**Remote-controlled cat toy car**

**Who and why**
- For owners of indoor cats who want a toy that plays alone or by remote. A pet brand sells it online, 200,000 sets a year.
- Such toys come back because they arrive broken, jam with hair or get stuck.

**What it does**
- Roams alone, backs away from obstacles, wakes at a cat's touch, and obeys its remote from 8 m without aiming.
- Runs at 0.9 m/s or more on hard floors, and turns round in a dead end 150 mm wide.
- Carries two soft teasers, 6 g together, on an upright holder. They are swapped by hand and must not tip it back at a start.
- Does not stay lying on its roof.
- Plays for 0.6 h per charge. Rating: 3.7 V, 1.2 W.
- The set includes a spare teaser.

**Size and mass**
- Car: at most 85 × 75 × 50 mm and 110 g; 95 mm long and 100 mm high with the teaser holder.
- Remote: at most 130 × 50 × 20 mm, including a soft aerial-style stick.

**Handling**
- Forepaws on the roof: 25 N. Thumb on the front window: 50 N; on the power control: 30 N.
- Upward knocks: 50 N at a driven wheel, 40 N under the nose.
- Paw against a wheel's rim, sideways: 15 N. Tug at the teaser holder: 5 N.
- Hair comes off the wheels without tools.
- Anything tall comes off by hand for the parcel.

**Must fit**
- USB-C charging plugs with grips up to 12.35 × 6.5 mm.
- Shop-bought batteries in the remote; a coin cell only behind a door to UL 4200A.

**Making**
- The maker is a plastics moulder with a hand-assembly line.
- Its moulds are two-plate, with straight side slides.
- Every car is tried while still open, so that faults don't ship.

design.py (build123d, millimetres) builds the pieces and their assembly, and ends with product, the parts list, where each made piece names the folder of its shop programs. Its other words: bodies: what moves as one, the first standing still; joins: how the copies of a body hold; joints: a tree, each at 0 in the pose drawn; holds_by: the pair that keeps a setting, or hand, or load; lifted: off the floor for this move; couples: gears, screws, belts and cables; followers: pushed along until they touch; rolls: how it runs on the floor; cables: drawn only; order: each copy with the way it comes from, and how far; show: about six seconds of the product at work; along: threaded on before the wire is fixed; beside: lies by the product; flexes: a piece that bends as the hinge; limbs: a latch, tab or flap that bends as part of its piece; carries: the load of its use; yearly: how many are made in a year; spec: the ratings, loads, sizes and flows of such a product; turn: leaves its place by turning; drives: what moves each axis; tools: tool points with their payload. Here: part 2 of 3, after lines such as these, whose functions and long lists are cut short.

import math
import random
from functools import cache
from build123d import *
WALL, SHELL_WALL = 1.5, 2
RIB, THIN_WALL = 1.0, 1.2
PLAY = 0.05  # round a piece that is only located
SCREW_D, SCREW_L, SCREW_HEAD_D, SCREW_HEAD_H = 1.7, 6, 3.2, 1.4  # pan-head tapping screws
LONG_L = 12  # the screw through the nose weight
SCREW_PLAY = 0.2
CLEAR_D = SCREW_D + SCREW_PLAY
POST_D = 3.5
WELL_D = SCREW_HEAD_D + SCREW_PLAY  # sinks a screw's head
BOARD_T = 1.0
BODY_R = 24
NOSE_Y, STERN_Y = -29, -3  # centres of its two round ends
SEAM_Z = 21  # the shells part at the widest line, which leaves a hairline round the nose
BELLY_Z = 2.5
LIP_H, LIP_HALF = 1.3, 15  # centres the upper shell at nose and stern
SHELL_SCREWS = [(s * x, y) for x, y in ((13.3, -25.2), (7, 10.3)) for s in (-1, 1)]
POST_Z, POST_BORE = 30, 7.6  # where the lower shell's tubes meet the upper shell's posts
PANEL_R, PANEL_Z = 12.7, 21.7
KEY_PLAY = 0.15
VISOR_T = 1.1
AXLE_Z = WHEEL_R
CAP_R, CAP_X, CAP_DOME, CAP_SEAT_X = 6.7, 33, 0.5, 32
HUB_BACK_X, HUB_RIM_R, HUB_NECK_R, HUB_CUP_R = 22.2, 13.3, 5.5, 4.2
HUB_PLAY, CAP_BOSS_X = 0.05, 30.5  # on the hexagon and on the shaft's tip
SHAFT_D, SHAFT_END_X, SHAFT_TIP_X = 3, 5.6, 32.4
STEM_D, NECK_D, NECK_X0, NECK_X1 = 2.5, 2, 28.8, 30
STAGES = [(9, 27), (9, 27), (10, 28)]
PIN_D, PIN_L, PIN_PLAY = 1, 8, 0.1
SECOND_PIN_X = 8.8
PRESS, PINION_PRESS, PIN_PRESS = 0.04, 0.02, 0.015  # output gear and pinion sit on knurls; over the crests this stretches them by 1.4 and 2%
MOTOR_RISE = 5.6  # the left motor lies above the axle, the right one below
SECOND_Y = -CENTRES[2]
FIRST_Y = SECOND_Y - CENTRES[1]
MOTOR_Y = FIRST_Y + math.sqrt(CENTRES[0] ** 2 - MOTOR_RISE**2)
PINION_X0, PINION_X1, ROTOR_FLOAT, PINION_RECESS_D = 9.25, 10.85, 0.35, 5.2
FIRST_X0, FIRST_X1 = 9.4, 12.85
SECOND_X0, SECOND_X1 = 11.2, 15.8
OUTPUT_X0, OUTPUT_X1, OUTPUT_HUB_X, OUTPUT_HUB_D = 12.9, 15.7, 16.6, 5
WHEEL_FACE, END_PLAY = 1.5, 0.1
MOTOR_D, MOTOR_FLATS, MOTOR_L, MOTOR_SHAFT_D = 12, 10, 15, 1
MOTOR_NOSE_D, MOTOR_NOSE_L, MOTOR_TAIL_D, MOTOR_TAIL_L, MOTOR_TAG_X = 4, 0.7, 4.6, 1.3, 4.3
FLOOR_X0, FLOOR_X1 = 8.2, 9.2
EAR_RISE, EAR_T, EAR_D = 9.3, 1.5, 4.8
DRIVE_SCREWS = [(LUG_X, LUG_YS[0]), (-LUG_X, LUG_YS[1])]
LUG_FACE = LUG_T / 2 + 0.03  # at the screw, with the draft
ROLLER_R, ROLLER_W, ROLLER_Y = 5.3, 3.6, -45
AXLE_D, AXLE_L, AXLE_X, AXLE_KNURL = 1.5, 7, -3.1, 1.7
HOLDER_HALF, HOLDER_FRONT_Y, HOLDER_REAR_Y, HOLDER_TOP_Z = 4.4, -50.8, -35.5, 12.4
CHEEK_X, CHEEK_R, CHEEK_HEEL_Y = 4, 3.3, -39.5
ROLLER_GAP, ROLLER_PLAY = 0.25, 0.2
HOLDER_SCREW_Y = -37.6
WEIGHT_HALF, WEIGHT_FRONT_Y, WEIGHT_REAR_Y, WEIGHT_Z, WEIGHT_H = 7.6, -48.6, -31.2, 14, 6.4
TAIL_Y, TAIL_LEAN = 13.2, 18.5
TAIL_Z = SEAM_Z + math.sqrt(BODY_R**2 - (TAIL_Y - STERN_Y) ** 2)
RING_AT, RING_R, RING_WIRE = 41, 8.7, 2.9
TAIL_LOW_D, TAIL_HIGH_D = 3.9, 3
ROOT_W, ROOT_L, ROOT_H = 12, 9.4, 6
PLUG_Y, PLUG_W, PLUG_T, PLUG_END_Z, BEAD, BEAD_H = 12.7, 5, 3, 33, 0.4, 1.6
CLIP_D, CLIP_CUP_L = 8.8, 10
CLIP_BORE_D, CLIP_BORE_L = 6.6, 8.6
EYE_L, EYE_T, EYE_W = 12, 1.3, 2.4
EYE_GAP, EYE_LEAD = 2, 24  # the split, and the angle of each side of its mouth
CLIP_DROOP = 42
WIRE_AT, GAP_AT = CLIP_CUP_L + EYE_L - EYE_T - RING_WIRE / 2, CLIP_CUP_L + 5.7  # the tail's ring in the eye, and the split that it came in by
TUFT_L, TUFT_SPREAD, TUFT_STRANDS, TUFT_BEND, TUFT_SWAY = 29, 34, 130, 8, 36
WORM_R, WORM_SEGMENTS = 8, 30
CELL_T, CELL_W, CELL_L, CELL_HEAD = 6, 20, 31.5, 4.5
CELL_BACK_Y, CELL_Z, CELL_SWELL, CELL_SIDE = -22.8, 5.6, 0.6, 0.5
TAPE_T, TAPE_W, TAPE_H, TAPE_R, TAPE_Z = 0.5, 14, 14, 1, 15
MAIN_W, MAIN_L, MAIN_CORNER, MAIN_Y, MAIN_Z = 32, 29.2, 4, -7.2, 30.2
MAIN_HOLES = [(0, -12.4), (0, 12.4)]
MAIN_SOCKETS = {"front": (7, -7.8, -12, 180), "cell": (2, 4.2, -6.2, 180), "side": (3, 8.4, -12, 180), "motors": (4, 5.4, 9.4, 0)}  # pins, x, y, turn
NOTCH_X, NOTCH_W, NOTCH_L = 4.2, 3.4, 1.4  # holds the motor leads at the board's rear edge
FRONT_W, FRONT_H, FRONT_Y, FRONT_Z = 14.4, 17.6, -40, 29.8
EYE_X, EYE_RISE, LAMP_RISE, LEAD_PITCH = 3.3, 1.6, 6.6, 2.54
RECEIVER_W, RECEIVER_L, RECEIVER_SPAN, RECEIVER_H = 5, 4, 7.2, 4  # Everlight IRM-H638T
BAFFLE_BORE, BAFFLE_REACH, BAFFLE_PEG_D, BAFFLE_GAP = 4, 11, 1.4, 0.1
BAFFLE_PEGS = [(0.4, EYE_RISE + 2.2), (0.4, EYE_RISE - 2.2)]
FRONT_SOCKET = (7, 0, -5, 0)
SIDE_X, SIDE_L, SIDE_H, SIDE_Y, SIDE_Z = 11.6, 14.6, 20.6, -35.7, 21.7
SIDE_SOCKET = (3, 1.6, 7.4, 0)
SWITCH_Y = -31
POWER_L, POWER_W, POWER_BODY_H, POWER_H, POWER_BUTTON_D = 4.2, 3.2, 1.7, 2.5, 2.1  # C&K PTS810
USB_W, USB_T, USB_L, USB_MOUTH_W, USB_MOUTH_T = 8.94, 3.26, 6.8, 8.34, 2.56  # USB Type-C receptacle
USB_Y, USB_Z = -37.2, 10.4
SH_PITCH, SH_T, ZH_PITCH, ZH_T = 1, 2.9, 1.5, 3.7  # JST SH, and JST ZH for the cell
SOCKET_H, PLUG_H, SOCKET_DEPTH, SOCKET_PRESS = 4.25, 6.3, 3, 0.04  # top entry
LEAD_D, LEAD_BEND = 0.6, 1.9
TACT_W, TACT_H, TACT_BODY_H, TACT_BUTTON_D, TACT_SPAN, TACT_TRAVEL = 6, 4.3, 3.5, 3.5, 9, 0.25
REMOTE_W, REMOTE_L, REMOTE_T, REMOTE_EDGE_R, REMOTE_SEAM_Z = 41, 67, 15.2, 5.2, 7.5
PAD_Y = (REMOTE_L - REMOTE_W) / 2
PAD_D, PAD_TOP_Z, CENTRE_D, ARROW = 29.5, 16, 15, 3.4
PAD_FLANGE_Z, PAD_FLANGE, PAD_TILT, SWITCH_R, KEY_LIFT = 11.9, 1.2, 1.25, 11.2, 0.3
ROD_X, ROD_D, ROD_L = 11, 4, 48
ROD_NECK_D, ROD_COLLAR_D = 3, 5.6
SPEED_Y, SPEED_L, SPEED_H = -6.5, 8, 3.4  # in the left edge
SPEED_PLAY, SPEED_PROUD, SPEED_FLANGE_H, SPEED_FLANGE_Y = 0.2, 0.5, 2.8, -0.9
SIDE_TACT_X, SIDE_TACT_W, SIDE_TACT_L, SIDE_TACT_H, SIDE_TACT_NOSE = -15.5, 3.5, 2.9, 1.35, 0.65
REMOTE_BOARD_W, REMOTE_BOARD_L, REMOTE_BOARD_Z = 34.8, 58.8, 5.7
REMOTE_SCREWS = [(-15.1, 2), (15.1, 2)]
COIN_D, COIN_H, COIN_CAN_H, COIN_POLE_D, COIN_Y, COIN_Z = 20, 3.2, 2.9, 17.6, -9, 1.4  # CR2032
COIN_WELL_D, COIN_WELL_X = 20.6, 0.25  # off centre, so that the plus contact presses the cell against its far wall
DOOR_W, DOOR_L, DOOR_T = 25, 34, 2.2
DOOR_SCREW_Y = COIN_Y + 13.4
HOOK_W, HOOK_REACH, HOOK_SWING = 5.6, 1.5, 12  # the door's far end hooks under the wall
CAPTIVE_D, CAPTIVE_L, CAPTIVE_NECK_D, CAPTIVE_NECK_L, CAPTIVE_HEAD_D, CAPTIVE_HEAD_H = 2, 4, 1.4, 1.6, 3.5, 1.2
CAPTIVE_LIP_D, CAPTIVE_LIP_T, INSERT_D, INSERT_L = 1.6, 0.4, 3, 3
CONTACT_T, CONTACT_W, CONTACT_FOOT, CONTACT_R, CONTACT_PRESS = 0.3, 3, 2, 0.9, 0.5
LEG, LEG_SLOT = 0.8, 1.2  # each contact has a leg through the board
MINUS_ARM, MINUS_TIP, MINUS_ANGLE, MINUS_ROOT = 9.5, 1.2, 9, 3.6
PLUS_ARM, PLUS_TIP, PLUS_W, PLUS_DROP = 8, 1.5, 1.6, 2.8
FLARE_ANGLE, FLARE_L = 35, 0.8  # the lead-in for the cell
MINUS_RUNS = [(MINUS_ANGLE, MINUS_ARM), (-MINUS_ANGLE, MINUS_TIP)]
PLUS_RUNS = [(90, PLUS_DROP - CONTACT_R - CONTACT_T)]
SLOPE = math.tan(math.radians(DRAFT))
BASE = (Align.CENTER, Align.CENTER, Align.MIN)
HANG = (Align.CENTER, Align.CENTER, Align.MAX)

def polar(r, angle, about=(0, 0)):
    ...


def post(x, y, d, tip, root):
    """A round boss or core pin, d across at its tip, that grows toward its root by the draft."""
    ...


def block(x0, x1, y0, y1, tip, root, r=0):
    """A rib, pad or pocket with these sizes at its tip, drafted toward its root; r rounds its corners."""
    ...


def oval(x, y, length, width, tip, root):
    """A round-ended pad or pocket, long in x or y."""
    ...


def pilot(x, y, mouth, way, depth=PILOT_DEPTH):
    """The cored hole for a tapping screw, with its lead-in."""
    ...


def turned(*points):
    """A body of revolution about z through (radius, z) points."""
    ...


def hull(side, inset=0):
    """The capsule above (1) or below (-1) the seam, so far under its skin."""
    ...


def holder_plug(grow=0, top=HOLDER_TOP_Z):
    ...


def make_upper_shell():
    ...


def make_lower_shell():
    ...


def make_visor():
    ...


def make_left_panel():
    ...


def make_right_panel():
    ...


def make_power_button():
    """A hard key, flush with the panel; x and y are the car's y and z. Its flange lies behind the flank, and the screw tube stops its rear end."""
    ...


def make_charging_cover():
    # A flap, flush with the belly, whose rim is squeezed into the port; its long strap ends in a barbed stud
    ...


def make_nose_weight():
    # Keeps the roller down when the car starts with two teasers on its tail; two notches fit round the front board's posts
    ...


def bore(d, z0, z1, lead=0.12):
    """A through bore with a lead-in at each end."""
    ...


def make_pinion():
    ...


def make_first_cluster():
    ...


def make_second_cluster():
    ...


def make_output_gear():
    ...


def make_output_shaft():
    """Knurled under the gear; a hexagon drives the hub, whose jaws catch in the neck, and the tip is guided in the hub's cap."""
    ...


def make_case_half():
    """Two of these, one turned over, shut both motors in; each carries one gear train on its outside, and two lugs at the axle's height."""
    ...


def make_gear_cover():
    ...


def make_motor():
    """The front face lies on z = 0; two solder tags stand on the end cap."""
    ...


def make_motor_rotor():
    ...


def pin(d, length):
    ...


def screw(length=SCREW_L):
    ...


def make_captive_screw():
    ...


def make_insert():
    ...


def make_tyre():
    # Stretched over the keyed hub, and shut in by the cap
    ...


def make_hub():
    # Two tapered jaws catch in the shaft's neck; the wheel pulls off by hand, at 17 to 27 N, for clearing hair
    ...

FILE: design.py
@cache
def make_hub_cap():
    # Its boss takes the shaft's tip, so that the wheel is guided at both ends
    spigot, foot, guide = HUB_CUP_R - 0.04, CAP_SEAT_X - 2, (STEM_D + HUB_PLAY) / 2
    with BuildPart() as cap:
        with BuildSketch(Plane.XZ):
            with BuildLine():
                TangentArc((0, CAP_X + CAP_DOME), (CAP_R, CAP_X), tangent=(1, 0))
                Polyline((CAP_R, CAP_X), (CAP_R, CAP_SEAT_X), (spigot, CAP_SEAT_X), (spigot, foot + 0.3), (spigot - 0.2, foot), (spigot - RIB, foot), (spigot - RIB - 0.05, CAP_SEAT_X),
                         (guide + RIB, CAP_SEAT_X), (guide + RIB - 0.05, CAP_BOSS_X), (guide + 0.2, CAP_BOSS_X), (guide, CAP_BOSS_X + 0.2), (guide, SHAFT_TIP_X + END_PLAY), (0, SHAFT_TIP_X + END_PLAY), (0, CAP_X + CAP_DOME))
            make_face()
        revolve(axis=Axis.Z)
    return cap.part


def make_roller():
    with BuildPart() as roller:
        Cylinder(ROLLER_R, ROLLER_W)
        fillet(roller.edges().filter_by(GeomType.CIRCLE), ROLLER_W / 2 - 0.05)
        add(bore(AXLE_D + ROLLER_PLAY, -ROLLER_W / 2, ROLLER_W / 2), mode=Mode.SUBTRACT)
        for s in (-1, 1):  # dished behind the cheeks
            add(turned((1.7, s * ROLLER_W / 2), (1.9, s * WALL / 2), (CHEEK_R - 0.3, s * WALL / 2), (CHEEK_R, s * ROLLER_W / 2)), mode=Mode.SUBTRACT)
    return roller.part


def axle_profile():
    r, lead = AXLE_D / 2, AXLE_D / 10
    return [(0, 0), (r - lead, 0), (r, lead), (r, AXLE_L - lead), (r - lead, AXLE_L), (0, AXLE_L)]


def make_roller_pin():
    # Knurled at its outer end, which bites into the left cheek
    with BuildPart() as axle:
        add(turned(*axle_profile()))
    return axle.part


@cache
def make_roller_holder():
    """A plug that is flush with the chin, with a cheek each side of the roller."""
    slot, arch = ROLLER_W / 2 + ROLLER_GAP, ROLLER_R + 0.4
    with BuildPart() as cheeks:
        with BuildSketch(Plane.YZ):
            with Locations((ROLLER_Y, ROLLER_R)):
                Circle(CHEEK_R)
            Polygon(polar(CHEEK_R, -80, (ROLLER_Y, ROLLER_R)), (CHEEK_HEEL_Y, BELLY_Z + 0.8), (CHEEK_HEEL_Y, HOLDER_TOP_Z - 1), (ROLLER_Y - CHEEK_R, HOLDER_TOP_Z - 1), (ROLLER_Y - CHEEK_R, ROLLER_R), align=None)
        extrude(amount=CHEEK_X, both=True)
        fillet([e for e in cheeks.edges() if abs(e.center().X) > CHEEK_X - 0.01 and e.center().Y < CHEEK_HEEL_Y - 0.1 and e.center().Z < HOLDER_TOP_Z - 1.1], 0.9)
    with BuildPart() as holder:
        add(hull(-1))
        add(cheeks.part)
        add(holder_plug(), mode=Mode.INTERSECT)
        with BuildSketch(Plane.YZ):
            with Locations((ROLLER_Y, ROLLER_R)):
                Circle(arch)
                Polygon((-arch - 0.1, -ROLLER_R), (arch + 0.1, -ROLLER_R), (arch, 0), (-arch, 0), align=None)
        way = extrude(amount=CHEEK_X, both=True, mode=Mode.PRIVATE)
        add(way & block(-slot + 0.06, slot - 0.06, HOLDER_FRONT_Y - 2, HOLDER_REAR_Y, HOLDER_TOP_Z, 0), mode=Mode.SUBTRACT)
        with Locations(Plane((AXLE_X, ROLLER_Y, ROLLER_R), z_dir=(1, 0, 0))):
            Cylinder((AXLE_D - PIN_PRESS) / 2, AXLE_L + 2, align=BASE, mode=Mode.SUBTRACT)
        add(pilot(0, HOLDER_SCREW_Y, HOLDER_TOP_Z, -1), mode=Mode.SUBTRACT)
    return holder.part


# ---------------------------------------------------------------- tail and teasers

STEM = Plane((0, TAIL_Y, TAIL_Z), (1, 0, 0), (0, *polar(1, 90 - TAIL_LEAN)))


@cache
def make_tail():
    slope = math.degrees(math.asin((TAIL_Y - STERN_Y) / BODY_R)) - TAIL_LEAN  # of the roof under the root, against the stem
    neck = RING_AT - RING_R
    flare = [(-1.2, 1.04, 1), (0, 0.86, 1), (0.7, 0.48, 0.85), (1.7, 0.22, 0.55), (3.4, 0.06, 0.2), (ROOT_H, 0, 0)]  # height, share of the root's spread, share of its tilt
    with BuildPart() as root:
        for height, spread, tilt in flare:
            with BuildSketch(STEM.offset(height) * Rot(-slope * tilt, 0, 0)):
                Ellipse((TAIL_LOW_D + (ROOT_W - TAIL_LOW_D) * spread) / 2, (TAIL_LOW_D + (ROOT_L - TAIL_LOW_D) * spread) / 2, rotation=0)
        loft()
        add(hull(1), mode=Mode.SUBTRACT)
    with BuildPart() as tail:
        with Locations(STEM.offset(ROOT_H)):
            Cone(TAIL_LOW_D / 2, TAIL_HIGH_D / 2, neck - 4 - ROOT_H, align=BASE)
        for height, width, depth in ((-4, TAIL_HIGH_D, TAIL_HIGH_D), (-2.6, 3.4, 2.85), (-1.5, 4.9, 2.7), (-0.7, 7.2, 2.55), (0.3, 9.4, 2.3)):  # the fork into the ring
            with BuildSketch(STEM.offset(neck + height)):
                Ellipse(width / 2, depth / 2)
        loft()
        with Locations(STEM.offset(RING_AT) * Rot(90, 0, 0)):
            Cylinder(RING_R, 2 * RING_WIRE, mode=Mode.SUBTRACT)
            Torus(RING_R, RING_WIRE / 2, rotation=(0, 0, 90))
        add(root.part)
        add(oval(0, PLUG_Y, PLUG_W, PLUG_T, PLUG_END_Z, TAIL_Z + 1.6) & (hull(1, -0.3)))
        with BuildSketch(Plane.XZ.offset(-PLUG_Y)):
            Polygon(*[(s * x, z) for s in (1, -1) for x, z in ((PLUG_W / 2 + BEAD, PLUG_END_Z), (PLUG_W / 2 + BEAD, PLUG_END_Z - 0.4), (PLUG_W / 2 - 0.4, PLUG_END_Z - BEAD_H))[::s]], align=None)
        bead = extrude(amount=PLUG_T, both=True, mode=Mode.PRIVATE)
        add(bead & oval(0, PLUG_Y, PLUG_W + 2 * BEAD + 0.2, PLUG_T - 0.05, PLUG_END_Z - 2 * BEAD_H, PLUG_END_Z + 1))
    return tail.part


@cache
def make_teaser_clip():
    """A cup for the teaser's root, with a split eye. The cup's mouth lies on z = 0, the eye in the xz plane."""
    length, mouth = EYE_L + CLIP_D / 2, EYE_GAP / 2 + 2 * math.tan(math.radians(EYE_LEAD))
    with BuildPart() as clip:
        Cylinder(CLIP_D / 2, CLIP_CUP_L + 3.5, align=BASE)
        chamfer(clip.faces().sort_by(Axis.Z)[0].edges(), 0.3)
        with BuildSketch(Plane.YZ):  # the cup's shoulders slope in to the eye
            Polygon((EYE_W / 2 - 0.2, CLIP_CUP_L + 3.6), (CLIP_D / 2 + 0.1, CLIP_CUP_L - 1), (CLIP_D, CLIP_CUP_L + 3.6), align=None)
            mirror(about=Plane.YZ)
        extrude(amount=CLIP_D, both=True, mode=Mode.SUBTRACT)
        with BuildSketch(Plane.XZ):
            with Locations((0, CLIP_CUP_L + EYE_L - length / 2)):
                SlotOverall(length, CLIP_D - 0.1, rotation=90)
        eye = extrude(amount=EYE_W / 2, both=True, mode=Mode.PRIVATE)
        add(eye.fillet(0.5, [e for e in eye.edges() if abs(e.center().Y) > EYE_W / 2 - 0.01]))
        with BuildSketch(Plane.XZ):
            with Locations((0, CLIP_CUP_L + (EYE_L - EYE_T) / 2)):
                SlotOverall(EYE_L - EYE_T, CLIP_D - 2 * EYE_T, rotation=90)
            with Locations((CLIP_D / 2 - EYE_T, GAP_AT)):
                Polygon((-1, -EYE_GAP / 2), (0, -EYE_GAP / 2), (2, -mouth), (2, mouth), (0, EYE_GAP / 2), (-1, EYE_GAP / 2), align=None)
        extrude(amount=CLIP_D, both=True, mode=Mode.SUBTRACT)
        add(post(0, 0, CLIP_BORE_D - 0.1, CLIP_BORE_L, 0), mode=Mode.SUBTRACT)
    return clip.part


def make_tuft():
    fan, chance = Plane((0, 0, -0.6)) * Rot(180 - TUFT_SWAY, -TUFT_BEND, 0), random.Random(3)
    heart, back = 7, 4  # the strands part so far from the cup, and point at a spot so far inside it
    with BuildPart() as tuft:
        add(post(0, 0, CLIP_BORE_D - 0.16, CLIP_BORE_L - 0.1, -0.4))
        with BuildSketch(Plane.XY.offset(-0.4)):
            Circle(CLIP_BORE_D / 2 - 0.1)
        with BuildSketch(fan * Pos(0, 0, heart)):
            Circle((heart + back) * math.tan(math.radians(TUFT_SPREAD)) + 0.2)
        loft()
        strands = []
        for k in range(TUFT_STRANDS):
            spot = Vector(*polar((heart + back) * math.tan(math.radians(TUFT_SPREAD)) * math.sqrt((k + 0.5) / TUFT_STRANDS) * 0.95, k * 137.5), heart - 0.5)
            way = spot + Vector(0, 0, back)
            strands.append(Solid.make_cone(0.4, 0.3, (TUFT_L - heart) * chance.uniform(0.7, 1) * (1 - 0.25 * k / TUFT_STRANDS), Plane(fan * Plane(spot, z_dir=way).location)))
        add(strands)
    return tuft.part


def make_worm():
    """A plush worm, curled into a U; its root is bonded into the clip, along z."""
    with BuildLine() as spine:
        Spline((0, 0, 0), (0, 0, -5), (-1.5, 0, -13), (0, 0, -25), (10, 0, -36), (24, 0, -36.5), (33.5, 0, -26), (36, 0, -8), (35, 0, 12), (34.5, 0, 24), tangents=((0, 0, -1), (0, 0, 1)))
    path = spine.edge()
    girths = [(0, 2.6), (0.05, 3), (0.13, 6.4), (0.22, WORM_R), (0.42, WORM_R), (0.6, 6.4), (0.76, 3.8), (0.9, 2.3), (1, 1.9)]
    sections = []
    for k in range(4 * WORM_SEGMENTS + 1):
        t = (k // 4 + (0, 0.16, 0.5, 0.84)[k % 4]) / WORM_SEGMENTS
        (t0, r0), (t1, r1) = next((a, b) for a, b in zip(girths, girths[1:]) if t <= b[0])
        r = (r0 + (r1 - r0) * (t - t0) / (t1 - t0)) * (0.84, 0.97, 1, 0.97)[k % 4]
        sections.append(Wire.make_circle(r, Plane(path @ t, (0, -1, 0), path % t)))
    with BuildPart() as worm:
        add(Solid.make_loft(sections, ruled=True))
        add(post(0, 0, CLIP_BORE_D - 0.16, CLIP_BORE_L - 0.1, -0.3))
    return worm.part


# ---------------------------------------------------------------- electrics


def make_cell():
    """Lies on z = 0, with its protection board toward +x."""
    with BuildPart() as cell:
        with Locations((-CELL_HEAD / 2, 0, 0)):
            Box(CELL_L - CELL_HEAD, CELL_W, CELL_T, align=BASE)
        fillet(cell.edges().filter_by(Axis.X), 0.3 * CELL_T)
        fillet(cell.faces().sort_by(Axis.X)[0].edges(), 0.12 * CELL_T)
    return cell.part


def make_cell_protection():
    with BuildPart() as board:
        with Locations((CELL_L / 2 - CELL_HEAD / 2, 0, CELL_T / 2)):
            Box(CELL_HEAD, CELL_W - 1.5, 3.6)
        fillet(board.faces().sort_by(Axis.X)[-1].edges(), 0.5)
    return board.part


def make_cell_tape():
    with BuildPart() as tape:
        with BuildSketch():
            RectangleRounded(TAPE_W, TAPE_H, TAPE_R)
        extrude(amount=TAPE_T)
    return tape.part


def make_main_board():
    with BuildPart() as board:
        with BuildSketch() as outline:
            Rectangle(MAIN_W, MAIN_L)
            fillet(outline.vertices().group_by(Axis.Y)[-1], MAIN_CORNER)
            fillet(outline.vertices().group_by(Axis.Y)[0], 1)
            with Locations((NOTCH_X, MAIN_L / 2)):
                RectangleRounded(NOTCH_W, 2 * NOTCH_L, 0.5, mode=Mode.SUBTRACT)
            with Locations(*MAIN_HOLES):
                Circle(CLEAR_D / 2, mode=Mode.SUBTRACT)
        extrude(amount=BOARD_T)
    return board.part


def make_front_board():
    with BuildPart() as board:
        with BuildSketch():
            RectangleRounded(FRONT_W, FRONT_H, 0.5)
            with Locations(*BAFFLE_PEGS):
                Circle(BAFFLE_PEG_D / 2, mode=Mode.SUBTRACT)
            with Locations(*[(EYE_X, EYE_RISE + s * LEAD_PITCH / 2) for s in (-1, 1)]):
                Circle(0.45, mode=Mode.SUBTRACT)
        extrude(amount=BOARD_T)
    return board.part


def make_side_board():
    with BuildPart() as board:
        with BuildSketch():
            RectangleRounded(SIDE_L, SIDE_H, 0.5)
        extrude(amount=BOARD_T)
    return board.part


def make_infrared_emitter():
    """A 3 mm lamp; its flange stands on z = 0."""
    with BuildPart() as body:
        Cylinder(1.5, 5.2, align=BASE)
        fillet(body.faces().sort_by(Axis.Z)[-1].edges(), 1.45)
        Cylinder(1.9, 1, align=BASE)
        with GridLocations(0, LEAD_PITCH, 1, 2):
            Box(0.5, 0.5, BOARD_T + 0.8, align=HANG)
    return body.part


def make_infrared_receiver():
    with BuildPart() as body:
        Cylinder(RECEIVER_L / 2 - 0.2, RECEIVER_H, align=BASE)
        fillet(body.faces().sort_by(Axis.Z)[-1].edges(), 1.5)
        Box(RECEIVER_W, RECEIVER_L, RECEIVER_H - 1.6, align=BASE)
        with GridLocations(LEAD_PITCH, 0, 2, 1):
            Box(0.5, RECEIVER_SPAN, 0.4, align=BASE)
    return body.part


def receiver_room(grow=0, r=0.4):
    half_w, half_l = RECEIVER_W / 2 + 0.1 + grow, RECEIVER_SPAN / 2 + 0.25 + grow
    return block(-EYE_X - half_w, -EYE_X + half_w, -half_l, half_l, BAFFLE_REACH, 0, r)


def baffle_bores():
    """A round one for the emitter, an oblong one for the receiver."""
    return [post(EYE_X, 0, BAFFLE_BORE - 0.1, BAFFLE_REACH, 0), receiver_room()]


@cache
def make_sensor_baffle():
    """Two black tubes that reach the visor, so that its reflection of the emitter can't get to the receiver. Its origin lies on the board, between the two."""
    centre = (0, SEAM_Z - FRONT_Z - EYE_RISE, FRONT_Y - BOARD_T - NOSE_Y)  # of the nose
    with BuildPart() as baffle:
        add(oval(EYE_X / 2 - 1, 0, EYE_X + BAFFLE_BORE + 2 * RIB + 2, BAFFLE_BORE + 2 * RIB, BAFFLE_REACH, 0))
        add(receiver_room(THIN_WALL, WALL))
        add(baffle_bores(), mode=Mode.SUBTRACT)
        with Locations(centre):
            Sphere(BODY_R - VISOR_T - BAFFLE_GAP, mode=Mode.INTERSECT)
            Cylinder(BODY_R - SHELL_WALL - 0.5, 2 * BODY_R, rotation=(90, 0, 0), mode=Mode.INTERSECT)  # the visor's sill passes here as the shell closes
        with Locations(*[(x, y - EYE_RISE) for x, y in BAFFLE_PEGS]):
            add(turned((0, 0), (BAFFLE_PEG_D / 2 - PLAY, 0), (BAFFLE_PEG_D / 2 - PLAY, 0.2 - BOARD_T), (BAFFLE_PEG_D / 2 - PLAY - 0.2, -BOARD_T), (0, -BOARD_T)))
    return baffle.part


def series(pins):
    """Pitch and thickness of a connector; the cell's alone is a JST ZH, which fits no other socket."""
    return (ZH_PITCH, ZH_T) if pins == 2 else (SH_PITCH, SH_T)


@cache
def socket(pins):
    """A top-entry socket on z = 0, with a key slot."""
    pitch, thickness = series(pins)
    with BuildPart() as body:
        Box((pins + 2) * pitch, thickness, SOCKET_H, align=BASE)
        add(plug(pins, SOCKET_PRESS), mode=Mode.SUBTRACT)
    return body.part


@cache
def plug(pins, less=0):
    pitch, thickness = series(pins)
    with BuildPart() as body:
        with Locations((0, 0, SOCKET_H)):
            Box((pins + 2) * pitch, thickness - 0.1, PLUG_H - SOCKET_H, align=BASE)
            Box((pins + 0.6) * pitch - less, thickness - 1.1 - less, SOCKET_DEPTH, align=HANG)
        with Locations((0, thickness / 2 - 0.9, SOCKET_H)):
            Box((pins + 1.3) * pitch, 0.6, SOCKET_DEPTH, align=HANG)
    return body.part


def make_usb_socket():
    """USB Type-C receptacle on z = 0, open toward -y."""
    with BuildPart() as body:
        with BuildSketch(Plane.XZ):
            with Locations((0, USB_T / 2)):
                RectangleRounded(USB_W, USB_T, USB_T / 2 - 0.03)
        extrude(amount=USB_L / 2, both=True)
        with BuildSketch(Plane.XZ.offset(USB_L / 2)):
            with Locations((0, USB_T / 2)):
                SlotOverall(USB_MOUTH_W, USB_MOUTH_T)
        extrude(amount=-6.2, mode=Mode.SUBTRACT)
        with Locations((0, 0.5, USB_T / 2)):
            Box(6.7, 4.8, 0.7)
        with Locations((0, 0, 0)):
            Box(6.4, USB_L - 2.2, 0.1, align=BASE)
    return body.part


def make_power_switch():
    with BuildPart() as body:
        Box(POWER_L, POWER_W, POWER_BODY_H, align=BASE)
        with Locations((0, 0, POWER_BODY_H - 0.8 - TACT_TRAVEL)):
            Cylinder(POWER_BUTTON_D / 2 + 0.05, 2, align=BASE, mode=Mode.SUBTRACT)
    return body.part


def make_power_switch_button():
    with BuildPart() as button:
        with Locations((0, 0, POWER_H)):
            Cylinder(POWER_BUTTON_D / 2, POWER_H - POWER_BODY_H + 0.8, align=HANG)
        chamfer(button.faces().sort_by(Axis.Z)[-1].edges(), 0.15)
    return button.part


@cache
def make_switch():
    with BuildPart() as body:
        Box(TACT_W, TACT_W, TACT_BODY_H, align=BASE)
        with GridLocations(0, 4.5, 1, 2):
            Box(TACT_SPAN, 0.7, 0.3, align=BASE)
        with Locations((0, 0, TACT_BODY_H - 0.8 - TACT_TRAVEL)):
            Cylinder(TACT_BUTTON_D / 2 + 0.05, 2, align=BASE, mode=Mode.SUBTRACT)
    return body.part


@cache
def make_switch_button():
    with BuildPart() as button:
        with Locations((0, 0, TACT_H)):
            Cylinder(TACT_BUTTON_D / 2, TACT_H - TACT_BODY_H + 0.8, align=HANG)
        chamfer(button.faces().sort_by(Axis.Z)[-1].edges(), 0.15)
    return button.part


def make_side_switch():
    """A side-push switch on z = 0, its button toward -y."""
    with BuildPart() as body:
        Box(SIDE_TACT_W, SIDE_TACT_L, SIDE_TACT_H, align=BASE)
        with Locations((0, -SIDE_TACT_L / 2, SIDE_TACT_H / 2)):
            Box(1.8, 2 * (0.5 + TACT_TRAVEL), 0.9, mode=Mode.SUBTRACT)
    return body.part


def make_side_switch_button():
    with BuildPart() as button:
        with Locations((0, (0.5 - SIDE_TACT_NOSE - SIDE_TACT_L) / 2, SIDE_TACT_H / 2)):
            Box(1.7, SIDE_TACT_NOSE + 0.5, 0.8)
    return button.part


# ---------------------------------------------------------------- remote

KEY_Z = REMOTE_BOARD_Z + BOARD_T + TACT_H  # where the keys meet their switches
ROD_AXIS = Plane((ROD_X, PAD_Y, REMOTE_SEAM_Z), (1, 0, 0), (0, 1, 0))
SPEED_SEAT = Plane((-REMOTE_W / 2 + WALL + SPEED_PLAY, SPEED_Y, REMOTE_SEAM_Z), (0, 1, 0), (-1, 0, 0))


@cache
def remote_form(side, inset=0):
    """The remote's front (1) or back (-1), so far under its skin."""
    face = REMOTE_T - inset if side > 0 else inset
    shrink = 2 * (inset + abs(face - REMOTE_SEAM_Z) * SLOPE)
    with BuildPart() as form:
        add(oval(0, 0, REMOTE_W - shrink, REMOTE_L - shrink, face, REMOTE_SEAM_Z))
        fillet(form.edges().group_by(Axis.Z)[-1 if side > 0 else 0], REMOTE_EDGE_R - inset)
    return form.part


def remote_ports():
    """The holes on the seam for the rod's neck and the speed key."""
    with BuildPart() as ports:
        with Locations(ROD_AXIS.offset(REMOTE_W / 4)):
            Cylinder(ROD_NECK_D / 2, REMOTE_W / 2, align=BASE)
        with BuildSketch(SPEED_SEAT.offset(-0.5)):
            SlotOverall(SPEED_L + 2 * KEY_PLAY, SPEED_H + 2 * KEY_PLAY)
        extrude(amount=2 * WALL)
    return ports.part

def door_pocket(grow=0, more=0):
    return oval(0, COIN_Y, DOOR_W + 2 * grow, DOOR_L + 2 * grow, DOOR_T + more, 0)


def hook_window():
    """Behind the wall at the door's far end."""
    end = COIN_Y - DOOR_L / 2
    return block(-HOOK_W / 2 - 0.3, HOOK_W / 2 + 0.3, end - HOOK_REACH - 0.5, end + 2, WALL, REMOTE_BOARD_Z, 0.5)


@cache
def make_remote_front():
    collar_z, board_top = PAD_FLANGE_Z + RIB + 0.36, REMOTE_BOARD_Z + BOARD_T
    with BuildPart() as fittings:
        add(post(0, PAD_Y, PAD_D + 2 * PAD_FLANGE + 2 * RIB, collar_z, REMOTE_T))
        for x, y in REMOTE_SCREWS:
            add(post(x, y, POST_D, board_top, REMOTE_T))
        for turn in (135, 315):  # pegs that keep the pad from turning
            add(post(*polar(PAD_D / 2 + PAD_FLANGE, turn, (0, PAD_Y)), 1.2, PAD_FLANGE_Z - 0.4, collar_z))
        add(remote_form(1, WALL / 2) + oval(0, 0, REMOTE_W - 2 * WALL, REMOTE_L - 2 * WALL, board_top, REMOTE_SEAM_Z), mode=Mode.INTERSECT)
    with BuildPart() as front:
        add(remote_form(1))
        add(remote_form(1, WALL), mode=Mode.SUBTRACT)
        add(fittings.part)
        add(post(0, PAD_Y, PAD_D + 0.4, REMOTE_T, collar_z), mode=Mode.SUBTRACT)
        add(remote_ports(), mode=Mode.SUBTRACT)
        for x, y in REMOTE_SCREWS:
            add(pilot(x, y, board_top, 1), mode=Mode.SUBTRACT)
    return front.part


@cache
def make_remote_back():
    # Carries the board, and has a well for the coin cell
    inside = 2 * (WALL + 0.1)
    with BuildPart() as lip:
        add(oval(0, 0, REMOTE_W - inside, REMOTE_L - inside, REMOTE_SEAM_Z + LIP_H, REMOTE_SEAM_Z))
        add(remote_form(-1, WALL / 2))
        add(oval(0, 0, REMOTE_W - inside - 2 * THIN_WALL - 0.15, REMOTE_L - inside - 2 * THIN_WALL - 0.15, 0, REMOTE_T), mode=Mode.SUBTRACT)
        add(block(-REMOTE_W, 0, SPEED_Y - SPEED_L / 2 - 1.4, SPEED_Y + SPEED_L / 2 + 1.4, 0, REMOTE_T), mode=Mode.SUBTRACT)
        add(block(ROD_X - ROD_COLLAR_D / 2 - 0.3, ROD_X + ROD_COLLAR_D / 2 + 0.3, PAD_Y, REMOTE_L, 0, REMOTE_T), mode=Mode.SUBTRACT)
    with BuildPart() as fittings:
        add(door_pocket(THIN_WALL + KEY_PLAY, THIN_WALL))
        add(post(COIN_WELL_X, COIN_Y, COIN_WELL_D + 2 * THIN_WALL, REMOTE_BOARD_Z, 0))
        add(post(0, DOOR_SCREW_Y, 2 * INSERT_D, REMOTE_BOARD_Z, 0))
        for x, y in REMOTE_SCREWS:
            add(oval(x + math.copysign(2, x), y, WELL_D + 2 * THIN_WALL + 4, WELL_D + 2 * THIN_WALL, REMOTE_BOARD_Z, 0))
        for x, y in [(0, PAD_Y), *[polar(SWITCH_R, turn, (0, PAD_Y)) for turn in (0, 90, 180)]]:  # props under the switches
            add(post(x, y, 1.4, REMOTE_BOARD_Z, 0))
        add(remote_form(-1, WALL / 2), mode=Mode.INTERSECT)
    with BuildPart() as back:
        add(remote_form(-1))
        add(remote_form(-1, WALL), mode=Mode.SUBTRACT)
        add(lip.part)
        add(fittings.part)
        add(door_pocket(KEY_PLAY), mode=Mode.SUBTRACT)
        add(post(COIN_WELL_X, COIN_Y, COIN_WELL_D, DOOR_T, REMOTE_BOARD_Z), mode=Mode.SUBTRACT)
        add(block(COIN_D / 4, COIN_D / 2 + 1.2, COIN_Y - PLUS_ARM - 2.3, COIN_Y + 3.5, DOOR_T, REMOTE_BOARD_Z, 2.5), mode=Mode.SUBTRACT)  # bay for the plus contact
        with BuildSketch(Plane.XY.offset(DOOR_T + THIN_WALL)):  # the ring round the cell stops short of it
            Polygon((0, COIN_Y), *[polar(COIN_D / 2 + 3, turn, (0, COIN_Y)) for turn in (-68, -38, -8, 22)], align=None)
        extrude(amount=REMOTE_BOARD_Z - DOOR_T, mode=Mode.SUBTRACT)
        add(remote_ports(), mode=Mode.SUBTRACT)
        add(hook_window(), mode=Mode.SUBTRACT)
        with Locations((0, DOOR_SCREW_Y, DOOR_T)):
            Cylinder(INSERT_D / 2, REMOTE_BOARD_Z - DOOR_T, align=BASE, mode=Mode.SUBTRACT)
        for x, y in REMOTE_SCREWS:
            add(post(x, y, WELL_D, REMOTE_BOARD_Z - WALL, 0), mode=Mode.SUBTRACT)
            with Locations((x, y, REMOTE_BOARD_Z)):
                Cylinder(CLEAR_D / 2, WALL, align=HANG, mode=Mode.SUBTRACT)
    return back.part


def make_cell_door():
    # Hooked at one end and screwed at the other, as UL 4200A asks; a thin lip in the hole springs in behind the screw's thread, and keeps the screw in the door
    end = COIN_Y - DOOR_L / 2
    with BuildPart() as door:
        add(door_pocket())
        add(block(-HOOK_W / 2, HOOK_W / 2, end - HOOK_REACH, end + RIB, WALL + PLAY + RIB, WALL + PLAY, 0.5))
        add(post(0, COIN_Y, COIN_WELL_D + 2 * COIN_WELL_X, COIN_Z, DOOR_T), mode=Mode.SUBTRACT)
        add(block(COIN_D / 4, COIN_D / 2 + 1.3, COIN_Y - PLUS_TIP - 0.8, COIN_Y + PLUS_TIP + 0.8, COIN_Z, DOOR_T, 0.5), mode=Mode.SUBTRACT)  # room for the plus contact's flare
        add(post(0, DOOR_SCREW_Y, CAPTIVE_HEAD_D + SCREW_PLAY, DOOR_T - RIB, 0), mode=Mode.SUBTRACT)
        with Locations((0, DOOR_SCREW_Y, 0)):
            Cylinder(CAPTIVE_LIP_D / 2, DOOR_T, align=BASE, mode=Mode.SUBTRACT)
        with Locations((0, DOOR_SCREW_Y, DOOR_T)):
            Cylinder((CAPTIVE_D + SCREW_PLAY) / 2, RIB - CAPTIVE_LIP_T, align=HANG, mode=Mode.SUBTRACT)
    return door.part


def make_ring_pad():
    """Rocks on four switches."""
    outer, inner, flange_top = PAD_D / 2, CENTRE_D / 2 + 0.2, PAD_FLANGE_Z + RIB
    with BuildPart() as pad:
        add(turned((inner, flange_top + KEY_LIFT), (inner + 0.04, PAD_TOP_Z), (outer - 0.05, PAD_TOP_Z), (outer, flange_top), (outer + PAD_FLANGE, flange_top), (outer + PAD_FLANGE, PAD_FLANGE_Z),
                   (outer - 1.1, PAD_FLANGE_Z), (outer - 1.2, PAD_TOP_Z - WALL), (inner + 1.2, PAD_TOP_Z - WALL), (inner + 1.1, flange_top + KEY_LIFT)))
        fillet(pad.faces().sort_by(Axis.Z)[-1].edges(), 1.1)
        for turn in (0, 90, 180, 270):
            add(post(*polar(SWITCH_R, turn), 1.8, KEY_Z, PAD_TOP_Z - WALL))
        with BuildSketch(Plane.XY.offset(PAD_TOP_Z)):
            with PolarLocations(SWITCH_R, 4):
                Polygon((ARROW / 3, 0), (-ARROW / 3, ARROW / 2), (-ARROW / 3, -ARROW / 2), align=None)
        extrude(amount=-0.25, mode=Mode.SUBTRACT)
        with Locations((0, 0, PAD_FLANGE_Z)):
            with PolarLocations(outer + PAD_FLANGE, 2, 135):
                Cylinder(0.8, RIB, align=BASE, mode=Mode.SUBTRACT)
    return pad.part


def make_centre_key():
    r, top, flange_top = CENTRE_D / 2, PAD_TOP_Z - 0.1, PAD_FLANGE_Z + RIB
    with BuildPart() as key:
        add(turned((0, top), (r - 0.05, top), (r, flange_top), (r + RIB, flange_top), (r + RIB, PAD_FLANGE_Z), (r - 1.1, PAD_FLANGE_Z), (r - 1.2, top - WALL), (0, top - WALL)))
        fillet(key.faces().sort_by(Axis.Z)[-1].edges(), 0.8)
        for turn in (0, 90):  # a cross of ribs stands on the switch's button
            add(Rot(0, 0, turn) * block(-TACT_BUTTON_D / 2 + 0.2, TACT_BUTTON_D / 2 - 0.2, -RIB / 2 + 0.1, RIB / 2 - 0.1, KEY_Z, top - WALL))
    return key.part


def make_speed_key():
    # Its origin lies on its flange
    with BuildPart() as key:
        with BuildSketch():
            SlotOverall(SPEED_L, SPEED_H)
        extrude(amount=SPEED_PLAY + WALL + SPEED_PROUD)
        fillet(key.faces().sort_by(Axis.Z)[-1].edges(), 0.3)
        with BuildSketch():
            with Locations((0, SPEED_FLANGE_Y)):  # the flange passes above the board, and meets the switch
                RectangleRounded(SPEED_L + 2, SPEED_FLANGE_H, 0.5)
        extrude(amount=SPEED_SEAT.origin.X - (SIDE_TACT_X - SIDE_TACT_L / 2 - SIDE_TACT_NOSE))
    return key.part


def make_remote_rod():
    """Its neck lies in the wall, between a shoulder outside and a collar inside."""
    outer, inner = REMOTE_W / 2, REMOTE_W / 2 - WALL - 0.1
    with BuildPart() as collar:
        with Locations(ROD_AXIS):
            Cylinder(ROD_COLLAR_D / 2, outer, align=BASE)
        with Locations((0, PAD_Y, REMOTE_SEAM_Z)):
            Cylinder(inner, REMOTE_T, mode=Mode.INTERSECT)
    with BuildPart() as rod:
        with Locations(ROD_AXIS):
            Cylinder(ROD_D / 2, outer + ROD_L, align=BASE)
        fillet(rod.faces().sort_by(Axis.Y)[-1].edges(), ROD_D / 2 - 0.3)
        with Locations((0, PAD_Y, REMOTE_SEAM_Z)):
            Cylinder(outer, REMOTE_T, mode=Mode.SUBTRACT)
        with Locations(ROD_AXIS):
            Cylinder(ROD_NECK_D / 2, outer + 1, align=BASE)
        add(collar.part)
        with Locations((0, PAD_Y, REMOTE_SEAM_Z)):
            Cylinder(inner - WALL, REMOTE_T, mode=Mode.SUBTRACT)
    return rod.part


def make_remote_board():
    with BuildPart() as board:
        with BuildSketch():
            SlotOverall(REMOTE_BOARD_L, REMOTE_BOARD_W, rotation=90)
            with Locations(*REMOTE_SCREWS):
                Circle(CLEAR_D / 2, mode=Mode.SUBTRACT)
            with Locations(*[Location((x, y), turn) for x, y, turn in LEG_PLACES]):
                SlotCenterToCenter(CONTACT_W, LEG_SLOT, rotation=90, mode=Mode.SUBTRACT)
        extrude(amount=BOARD_T)
    return board.part


def bent_strip(width, *runs):
    """Strip whose foot lies on z = 0 behind the origin, with a leg down from its heel; each run is a bend's angle and the straight after it."""
    at = Pos(-CONTACT_FOOT - CONTACT_R, 0, -CONTACT_R) * Rot(0, -90, 0)
    with BuildPart() as strip:
        with Locations(at):
            Box(LEG, width, CONTACT_T, align=(Align.MAX, Align.CENTER, Align.MIN))
        for angle, length in [(-90, CONTACT_FOOT), *runs]:
            pivot = CONTACT_T + CONTACT_R if angle > 0 else -CONTACT_R
            with BuildSketch(Plane(at * Plane.YZ.location)):
                Rectangle(width, CONTACT_T, align=(Align.CENTER, Align.MIN))
            revolve(axis=Axis((at * Pos(0, 0, pivot)).position, (0, -angle, 0)), revolution_arc=abs(angle))
            at = at * Pos(0, 0, pivot) * Rot(0, -angle, 0) * Pos(0, 0, -pivot)
            with Locations(at):
                Box(length, width, CONTACT_T, align=(Align.MIN, Align.CENTER, Align.MIN))
            at = at * Pos(length, 0, 0)
    return strip.part


def make_minus_contact():
    return bent_strip(CONTACT_W, *MINUS_RUNS)


def make_plus_contact():
    """A leaf that presses on the cell's rim with 1.2 N; the flare at its tip lets the cell push it aside."""
    with BuildPart() as flare:
        add(bent_strip(2 * PLUS_TIP, *PLUS_RUNS, (FLARE_ANGLE, FLARE_L)))
        split(bisect_by=Plane.XY.offset(PLUS_DROP - 0.1))
    with BuildPart() as contact:
        add(bent_strip(CONTACT_W, *PLUS_RUNS))
        with Locations((CONTACT_R, 0, PLUS_DROP)):
            Box(CONTACT_T, PLUS_ARM + PLUS_TIP, PLUS_W, align=(Align.MIN, Align.MIN, Align.MAX))
        with Locations((0, PLUS_ARM, 0)):
            add(flare.part)
    return contact.part


def make_coin_cell():
    """The can, which is plus, lies on z = 0."""
    with BuildPart() as cell:
        Cylinder(COIN_D / 2, COIN_CAN_H, align=BASE)
        fillet(cell.edges().filter_by(GeomType.CIRCLE), 0.4)
        Cylinder(COIN_POLE_D / 2, COIN_H, align=BASE)
    return cell.part


# ---------------------------------------------------------------- places


def meshed(turn, count, toward, other):
    """How far a gear of `other` teeth is turned to mesh with one of `count` that stands at `turn`; it lies in the direction `toward`."""
    return toward + 180 - (0.5 - (toward - turn) * count / 360) * 360 / other


def upon(x, y, turn):
    """A place on a board's top."""
    return Pos(x, y, BOARD_T) * Rot(0, 0, turn)


def under(x, y, turn):
    """A place on a board's underside."""
    return Pos(x, y, 0) * Rot(0, 0, turn) * Rot(0, 180, 0)


SIDES = [Plane((0, 0, AXLE_Z), (0, 1, 0), (s, 0, 0)).location for s in (1, -1)]  # left, right
SECOND_TURN = meshed(0, STAGES[2][1], 180, STAGES[2][0])
FIRST_TURN = meshed(SECOND_TURN, STAGES[1][1], 180, STAGES[1][0])
PINION_TURN = meshed(FIRST_TURN, STAGES[0][1], math.degrees(math.atan2(MOTOR_RISE, MOTOR_Y - FIRST_Y)), STAGES[0][0])
MOTOR = Pos(MOTOR_Y, MOTOR_RISE, FLOOR_X0)
CELL = Plane((0, CELL_BACK_Y, CELL_Z + CELL_L / 2), (0, 0, 1), (0, -1, 0)).location
MAIN = Pos(0, MAIN_Y, MAIN_Z)
FRONT = Plane((0, FRONT_Y, FRONT_Z), (1, 0, 0), (0, -1, 0)).location
SIDE = Plane((SIDE_X, SIDE_Y, SIDE_Z), (0, 1, 0), (1, 0, 0)).location
POWER_PLACE = (SWITCH_Y - SIDE_Y, PANEL_Z - SIDE_Z, 90)
USB_PLACE = (USB_Y - SIDE_Y, USB_Z + USB_L / 2 - SIDE_Z, 0)
TWO_PIN = MAIN * upon(*MAIN_SOCKETS["cell"][1:])
THREE_PIN = [MAIN * upon(*MAIN_SOCKETS["side"][1:]), SIDE * under(*SIDE_SOCKET[1:])]
FOUR_PIN = MAIN * upon(*MAIN_SOCKETS["motors"][1:])
SEVEN_PIN = [MAIN * upon(*MAIN_SOCKETS["front"][1:]), FRONT * under(*FRONT_SOCKET[1:])]
RING_TOP = (STEM.location * Pos(0, 0, RING_AT + RING_R)).position
CLIP = Plane(RING_TOP, (0, *polar(1, 270 - CLIP_DROOP)), (0, *polar(1, 180 - CLIP_DROOP))).location * Pos(0, 0, -WIRE_AT)
REMOTE = Pos(85, -6, REMOTE_L / 2) * Rot(0, 0, -45) * Rot(90, 0, 0)
REMOTE_BOARD = REMOTE * Pos(0, 0, REMOTE_BOARD_Z)
KEY_SWITCHES = [(*polar(SWITCH_R, turn, (0, PAD_Y)), turn + 90) for turn in (90, 0, 270, 180)] + [(0, PAD_Y, 0)]  # forward, right, back, left, mode
SPEED_SWITCH = (SIDE_TACT_X, SPEED_Y, -90)
MINUS_PLACE = (0, COIN_Y + MINUS_ROOT, 90)
PLUS_PLACE = (COIN_D / 2 - CONTACT_PRESS + CONTACT_R + CONTACT_T, COIN_Y - PLUS_ARM, 0)
LEG_PLACES = [(*polar(CONTACT_FOOT + LEG_SLOT / 2, turn, (x, y)), turn) for x, y, turn in (PLUS_PLACE, MINUS_PLACE)]
WORM = Pos(-3, -73, WORM_R) * Rot(0, 0, -60) * Rot(-90, 0, 0)

if __name__ == "__main__":
    flip = Rot(180, 0, 0)
    key_places = [REMOTE_BOARD * Pos(x, y, BOARD_T) * Rot(0, 0, turn) for x, y, turn in KEY_SWITCHES]
    speed_place = REMOTE_BOARD * Pos(*SPEED_SWITCH[:2], BOARD_T) * Rot(0, 0, SPEED_SWITCH[2])
    assembly = Compound(children=[
        Pos() * make_lower_shell(),  # Lower shell-1
        Pos() * make_upper_shell(),  # Upper shell-1
        Pos() * make_visor(),  # Visor-1
        Plane.YZ.location * make_left_panel(),  # Left panel-1
        Plane((0, 0, 0), (0, 1, 0), (-1, 0, 0)).location * make_right_panel(),  # Right panel-1
        Plane.YZ.location * make_power_button(),  # Power button-1
        Pos() * make_charging_cover(),  # Charging cover-1
        *[Pos(x, y, POST_Z - WALL) * flip * screw() for x, y in SHELL_SCREWS],  # Screw
        Pos() * make_roller_holder(),  # Roller holder-1
        Pos(0, ROLLER_Y, ROLLER_R) * Rot(0, 90, 0) * make_roller(),  # Roller-1
        Pos(AXLE_X, ROLLER_Y, ROLLER_R) * Rot(0, 90, 0) * make_roller_pin(),  # Roller pin-1
        Pos(0, 0, WEIGHT_Z) * make_nose_weight(),  # Nose weight-1
        Pos(0, HOLDER_SCREW_Y, WEIGHT_Z + WEIGHT_H) * screw(LONG_L),  # Long screw-1
        *[side * make_case_half() for side in SIDES],  # Case half
        *[side * MOTOR * make_motor() for side in SIDES],  # Motor
        *[side * MOTOR * make_motor_rotor() for side in SIDES],  # Motor rotor
        *[side * Pos(MOTOR_Y, MOTOR_RISE, PINION_X0) * Rot(0, 0, PINION_TURN) * make_pinion() for side in SIDES],  # Pinion
        *[side * Pos(y, 0, x) * pin(PIN_D, PIN_L) for side in SIDES for y, x in ((FIRST_Y, FLOOR_X0), (SECOND_Y, SECOND_PIN_X))],  # Gear pin
        *[side * Pos(FIRST_Y, 0, FIRST_X0) * Rot(0, 0, FIRST_TURN) * make_first_cluster() for side in SIDES],  # First cluster
        *[side * Pos(SECOND_Y, 0, SECOND_X0) * Rot(0, 0, SECOND_TURN) * make_second_cluster() for side in SIDES],  # Second cluster
        *[side * Pos(0, 0, OUTPUT_X0) * make_output_gear() for side in SIDES],  # Output gear
        *[side * make_output_shaft() for side in SIDES],  # Output shaft
        *[side * make_gear_cover() for side in SIDES],  # Gear cover
        *[side * Pos(0, s * EAR_RISE, FLOOR_X1 + EAR_T) * screw() for side in SIDES for s in (1, -1)],  # Screw
        *[Pos(x, y, AXLE_Z + LUG_FACE) * screw() for x, y in DRIVE_SCREWS],  # Screw
        *[side * make_hub() for side in SIDES],  # Hub
        *[side * make_tyre() for side in SIDES],  # Tyre
        *[side * make_hub_cap() for side in SIDES],  # Hub cap
        Pos() * make_tail(),  # Tail-1
        *[place * make_teaser_clip() for place in (CLIP, WORM)],  # Teaser clip
        CLIP * make_tuft(),  # Tuft-1
        WORM * make_worm(),  # Worm-1
        CELL * make_cell(),  # Cell-1
        CELL * make_cell_protection(),  # Cell protection-1
        Plane((0, CELL_BACK_Y, TAPE_Z), (1, 0, 0), (0, 1, 0)).location * make_cell_tape(),  # Cell tape-1
        MAIN * make_main_board(),  # Main board-1
        *[MAIN * Pos(x, y, BOARD_T) * screw() for x, y in MAIN_HOLES],  # Screw
        FRONT * make_front_board(),  # Front board-1
        FRONT * Pos(EYE_X, EYE_RISE, BOARD_T) * make_infrared_emitter(),  # Infrared emitter-1
        FRONT * Pos(-EYE_X, EYE_RISE, BOARD_T) * make_infrared_receiver(),  # Infrared receiver-1
        FRONT * Pos(0, EYE_RISE, BOARD_T) * make_sensor_baffle(),  # Sensor baffle-1
        SIDE * make_side_board(),  # Side board-1
        SIDE * under(*USB_PLACE) * make_usb_socket(),  # Charging socket-1
        SIDE * upon(*POWER_PLACE) * make_power_switch(),  # Power switch-1
        SIDE * upon(*POWER_PLACE) * make_power_switch_button(),  # Power switch button-1
        *[place * make_switch() for place in key_places],  # Switch
        *[place * make_switch_button() for place in key_places],  # Switch button
        TWO_PIN * socket(2),  # Two pin socket-1
        TWO_PIN * plug(2),  # Two pin plug-1
        FOUR_PIN * socket(4),  # Four pin socket-1
        FOUR_PIN * plug(4),  # Four pin plug-1
        *[place * socket(3) for place in THREE_PIN],  # Three pin socket
        *[place * plug(3) for place in THREE_PIN],  # Three pin plug
        *[place * socket(7) for place in SEVEN_PIN],  # Seven pin socket
        *[place * plug(7) for place in SEVEN_PIN],  # Seven pin plug
        REMOTE * make_remote_back(),  # Remote back-1
        REMOTE * make_remote_front(),  # Remote front-1
        REMOTE * Pos(0, PAD_Y, 0) * make_ring_pad(),  # Ring pad-1
        REMOTE * Pos(0, PAD_Y, 0) * make_centre_key(),  # Centre key-1
        REMOTE * SPEED_SEAT.location * make_speed_key(),  # Speed key-1
        REMOTE * make_remote_rod(),  # Remote rod-1
        REMOTE_BOARD * make_remote_board(),  # Remote board-1
        speed_place * make_side_switch(),  # Side switch-1
        speed_place * make_side_switch_button(),  # Side switch button-1
        REMOTE_BOARD * under(*MINUS_PLACE) * make_minus_contact(),  # Minus contact-1
        REMOTE_BOARD * under(*PLUS_PLACE) * make_plus_contact(),  # Plus contact-1
        REMOTE * Pos(0, COIN_Y, COIN_Z) * make_coin_cell(),  # Coin cell-1
        REMOTE * make_cell_door(),  # Cell door-1
        *[REMOTE * Pos(x, y, REMOTE_BOARD_Z - WALL) * flip * screw() for x, y in REMOTE_SCREWS],  # Screw
        REMOTE * Pos(0, DOOR_SCREW_Y, DOOR_T) * flip * make_insert(),  # Insert-1
        REMOTE * Pos(0, DOOR_SCREW_Y, DOOR_T - RIB) * flip * make_captive_screw(),  # Captive screw-1
    ])


# ---------------------------------------------------------------- product


def made(name, material, finish, **more):
    return {name: {"folder": name.lower().replace(" ", "_"), "material": material, "finish": finish, **more}}


def bought(name, what, material, finish, grams, **more):
    return {name: {"bought": what, "material": material, "finish": finish, "grams": grams, **more}}


def copies(name, *numbers):
    return [f"{name}-{n}" for n in numbers]


def put(names, way=None, travel=15, **more):
    return {"put": [names] if isinstance(names, str) else names, **({"from": list(way), "travel": travel} if way else {}), **more}


def spot(place, *point):
    return list((place * Pos(*point)).position)


def heading(place, *way):
    return list(Vector(spot(place, *way)) - place.position)


def wire(colour, *points):
    """An AWG 30 lead through these points of the car's body."""
    line = [Vector(p) for p in points]
    chords = [(b - a).normalized() for a, b in zip(line, line[1:])]
    ways = [(a + b).normalized() for a, b in zip(chords, chords[1:])]
    first, last = (2 * chords[end] * chords[end].dot(ways[end]) - ways[end] for end in (0, -1))
    ways = [first, *ways, last]
    return {"d": LEAD_D, "finish": f"{colour} pvc", "through": [["car", list(p), list(w)] for p, w in zip(line, ways)]}


def pole(place, pins, n):
    """Where the lead of pin n leaves a plug."""
    return spot(place, (n - (pins + 1) / 2) * series(pins)[0], 0, PLUG_H)


def arch(point, way):
    """Up out of a plug on the main board, and over toward the nose (-1) or the stern (1)."""
    x, y, z = point
    return [(x, y + way * (LEAD_BEND - u), z + v) for u, v in (polar(LEAD_BEND, turn) for turn in (0, 45, 90))]


def motor_lead(n, colour):
    """From the plug down through the main board's notch, forward under the board, and through the gear case's slot to a tag of the left (pins 1, 2) or right motor."""
    s, near = 1 if n < 3 else -1, n % 2
    z, gap, lift = AXLE_Z + s * MOTOR_RISE, -s * (MOTOR_L - FLOOR_X0 + 0.7), 0.4 if near else -0.4
    rise, x, y, level = arch(pole(FOUR_PIN, 4, n), 1), NOTCH_X + 0.7 * (n - 2.5), MAIN_Y + (MAIN_L - NOTCH_L) / 2, AXLE_Z + MOTOR_RISE - 0.8 + lift
    down = [((rise[0][0] + 3 * x) / 4, y - 0.7, rise[1][2]), (x, y, rise[0][2] - 0.4), (x, y, MAIN_Z), (x, y, level + 2.4), (x - 0.3, y - 2.4, level)]
    across = [(0, 1.6, level), (gap + 2, 0.6, z + lift)] if s > 0 else [(3.2 + lift, 1.5, level - 2), (3.2 + lift, 1, AXLE_Z - 2), (gap - 2, 0.6, z + lift + 0.4)]
    slot = [(gap, -1.6, z + lift), (gap, MOTOR_Y + MOTOR_TAG_X + 2.2, z + lift)]
    tag = [(gap, MOTOR_Y + MOTOR_TAG_X + 0.2, z + lift)] if near else [(gap, MOTOR_Y + MOTOR_TAG_X + 0.6, z - 1.6), (gap, MOTOR_Y, z - 3.6), (gap, MOTOR_Y - MOTOR_TAG_X + 1.2, z - 2.6), (gap, MOTOR_Y - MOTOR_TAG_X, z - 0.8)]
    return wire(colour, *rise, *down, *across, *slot, *tag)


def cell_lead(n, colour):
    """From its plug in a bow under the roof, and down to the cell's protection board."""
    rise, top, head = arch(pole(TWO_PIN, 2, n), -1), CELL_Z + CELL_L, CELL_BACK_Y - CELL_T / 2
    x = rise[0][0]
    return wire(colour, *rise, (x - 0.5, head + 4.5, top + 4), (x - 1, head + 1, top + 2.6), (x - 1, head, top + 0.6), (x - 1, head, top))


def harness(places, pins, colours):
    """From the main board over the cell, and down in front of it into the plug on one of the small boards."""
    leads = []
    for n, colour in enumerate(colours, 1):
        rise, end, out = arch(pole(places[0], pins, n), -1), Vector(pole(places[1], pins, n)), Vector(heading(places[1], 0, 0, 1))
        x, y, z = end + out * LEAD_BEND
        over = (0.7 * rise[0][0] + 0.3 * x, CELL_BACK_Y - CELL_T / 2 - 0.5, rise[-1][2])
        elbow = [end + out * u + Vector(0, 0, LEAD_BEND - v) for u, v in (polar(LEAD_BEND, turn) for turn in (0, 45, 90))]
        inside = end.Y - spot(places[1], 0, 0, PLUG_H)[1]  # the lead that ends furthest aft takes the inside of the bend
        leads.append(wire(colour, *rise, over, ((over[0] + 2 * x) / 3, y + 1.4, over[2] - 1.8 - 0.7 * inside), (x, y, over[2] - 5.2), *elbow))
    return leads


X, Y, Z = (1, 0, 0), (0, 1, 0), (0, 0, 1)
DOWN, AHEAD = (0, 0, -1), (0, -1, 0)
FACE, BACK = heading(REMOTE, *Z), heading(REMOTE, *DOWN)
WHITE, GREY, ORANGE = "white plastic", "#9c9b9d plastic", "#ff5a28 plastic"
MOTOR_NAME = "brushed DC motor N20, 3.7 V, 16000 rpm, stall 0.5 A, knurled shaft, 0.1 uF across its tags"
CELL_NAME = "lithium polymer pouch cell 602030, 3.7 V, 300 mAh, 5 C, with protection board, resettable fuse and leads"
SWITCH_NAME = "tactile switch 6 x 6 x 4.3, surface mount, 1.6 N"
POWER_SWITCH_NAME = "tactile switch 4.2 x 3.2 x 2.5, surface mount, 4 N"
SIDE_SWITCH_NAME = "tactile switch 3.5 x 2.9, side push, surface mount, 1.6 N"
WHEELS = [(1, "left", 1), (2, "right", -1)]
PAD_KEYS = [(1, "forward"), (2, "right"), (3, "back"), (4, "left")]
CONNECTORS = [("Two", 2, 1), ("Three", 3, 2), ("Four", 4, 1), ("Seven", 7, 2)]  # name, pins, copies
MAIN_PLUGS = [f"{word} pin plug-1" for word, pins, count in CONNECTORS]
MAIN_PLUG_SOCKETS = [name.replace("plug", "socket") for name in MAIN_PLUGS]

product = {
    "name": "Remote-controlled cat toy car",
    "yearly": 200000,
    "pieces": {
        **made("Lower shell", "ABS", WHITE),
        **made("Upper shell", "ABS", WHITE),
        **made("Visor", "PC", "#0b0b10 plastic"),  # a dark smoked grade that passes infrared and the lamp's light
        **made("Left panel", "silicone", "#8d8b8f plastic"),
        **made("Right panel", "silicone", "#8d8b8f plastic"),
        **made("Power button", "ABS", ORANGE),
        **made("Charging cover", "TPU", WHITE),
        **made("Nose weight", "sintered steel", "blackened steel"),
        **made("Roller holder", "ABS", GREY),
        **made("Roller", "acetal (POM)", GREY),
        **made("Roller pin", "cold-heading steel C10C", "nickel"),
        **made("Case half", "acetal (POM)", "#d8d5c8 plastic"),  # with the cover, it forms the shaft's greased plain bearings
        **made("Gear cover", "acetal (POM)", "#d8d5c8 plastic"),
        **made("Pinion", "acetal (POM)", WHITE),
        **made("First cluster", "acetal (POM)", WHITE),
        **made("Second cluster", "acetal (POM)", WHITE),
        **made("Output gear", "acetal (POM)", WHITE),
        **made("Output shaft", "cold-heading steel C10C", "nickel"),
        **made("Hub", "ABS", WHITE),
        **made("Hub cap", "ABS", WHITE),
        **made("Tyre", "silicone", ORANGE),
        **made("Tail", "TPU", GREY),  # Shore 95 A, stiff enough to prop the fallen car on a tyre
        **made("Teaser clip", "PA6", "#77787b plastic", flexible=True),
        **made("Cell tape", "foam", "black foam"),
        **made("Sensor baffle", "ABS", "black plastic"),
        **made("Main board", "FR4", "green"),
        **made("Front board", "FR4", "green"),
        **made("Side board", "FR4", "green"),
        **made("Remote back", "ABS", WHITE),
        **made("Remote front", "ABS", WHITE),
        **made("Cell door", "ABS", WHITE),
        **made("Ring pad", "ABS", GREY),
        **made("Centre key", "ABS", WHITE),
        **made("Speed key", "ABS", WHITE),
        **made("Remote rod", "TPE", GREY),
        **made("Remote board", "FR4", "green"),
        **made("Minus contact", "phosphor bronze", "nickel", flexible=True),
        **made("Plus contact", "phosphor bronze", "nickel", flexible=True),
        "Screw": {"bought": f"TAPPING {SCREW_D}x{SCREW_L}"},
        "Long screw": {"bought": f"TAPPING {SCREW_D}x{LONG_L}"},
        "Insert": {"bought": f"INSERT M{CAPTIVE_D}x{INSERT_L}"},
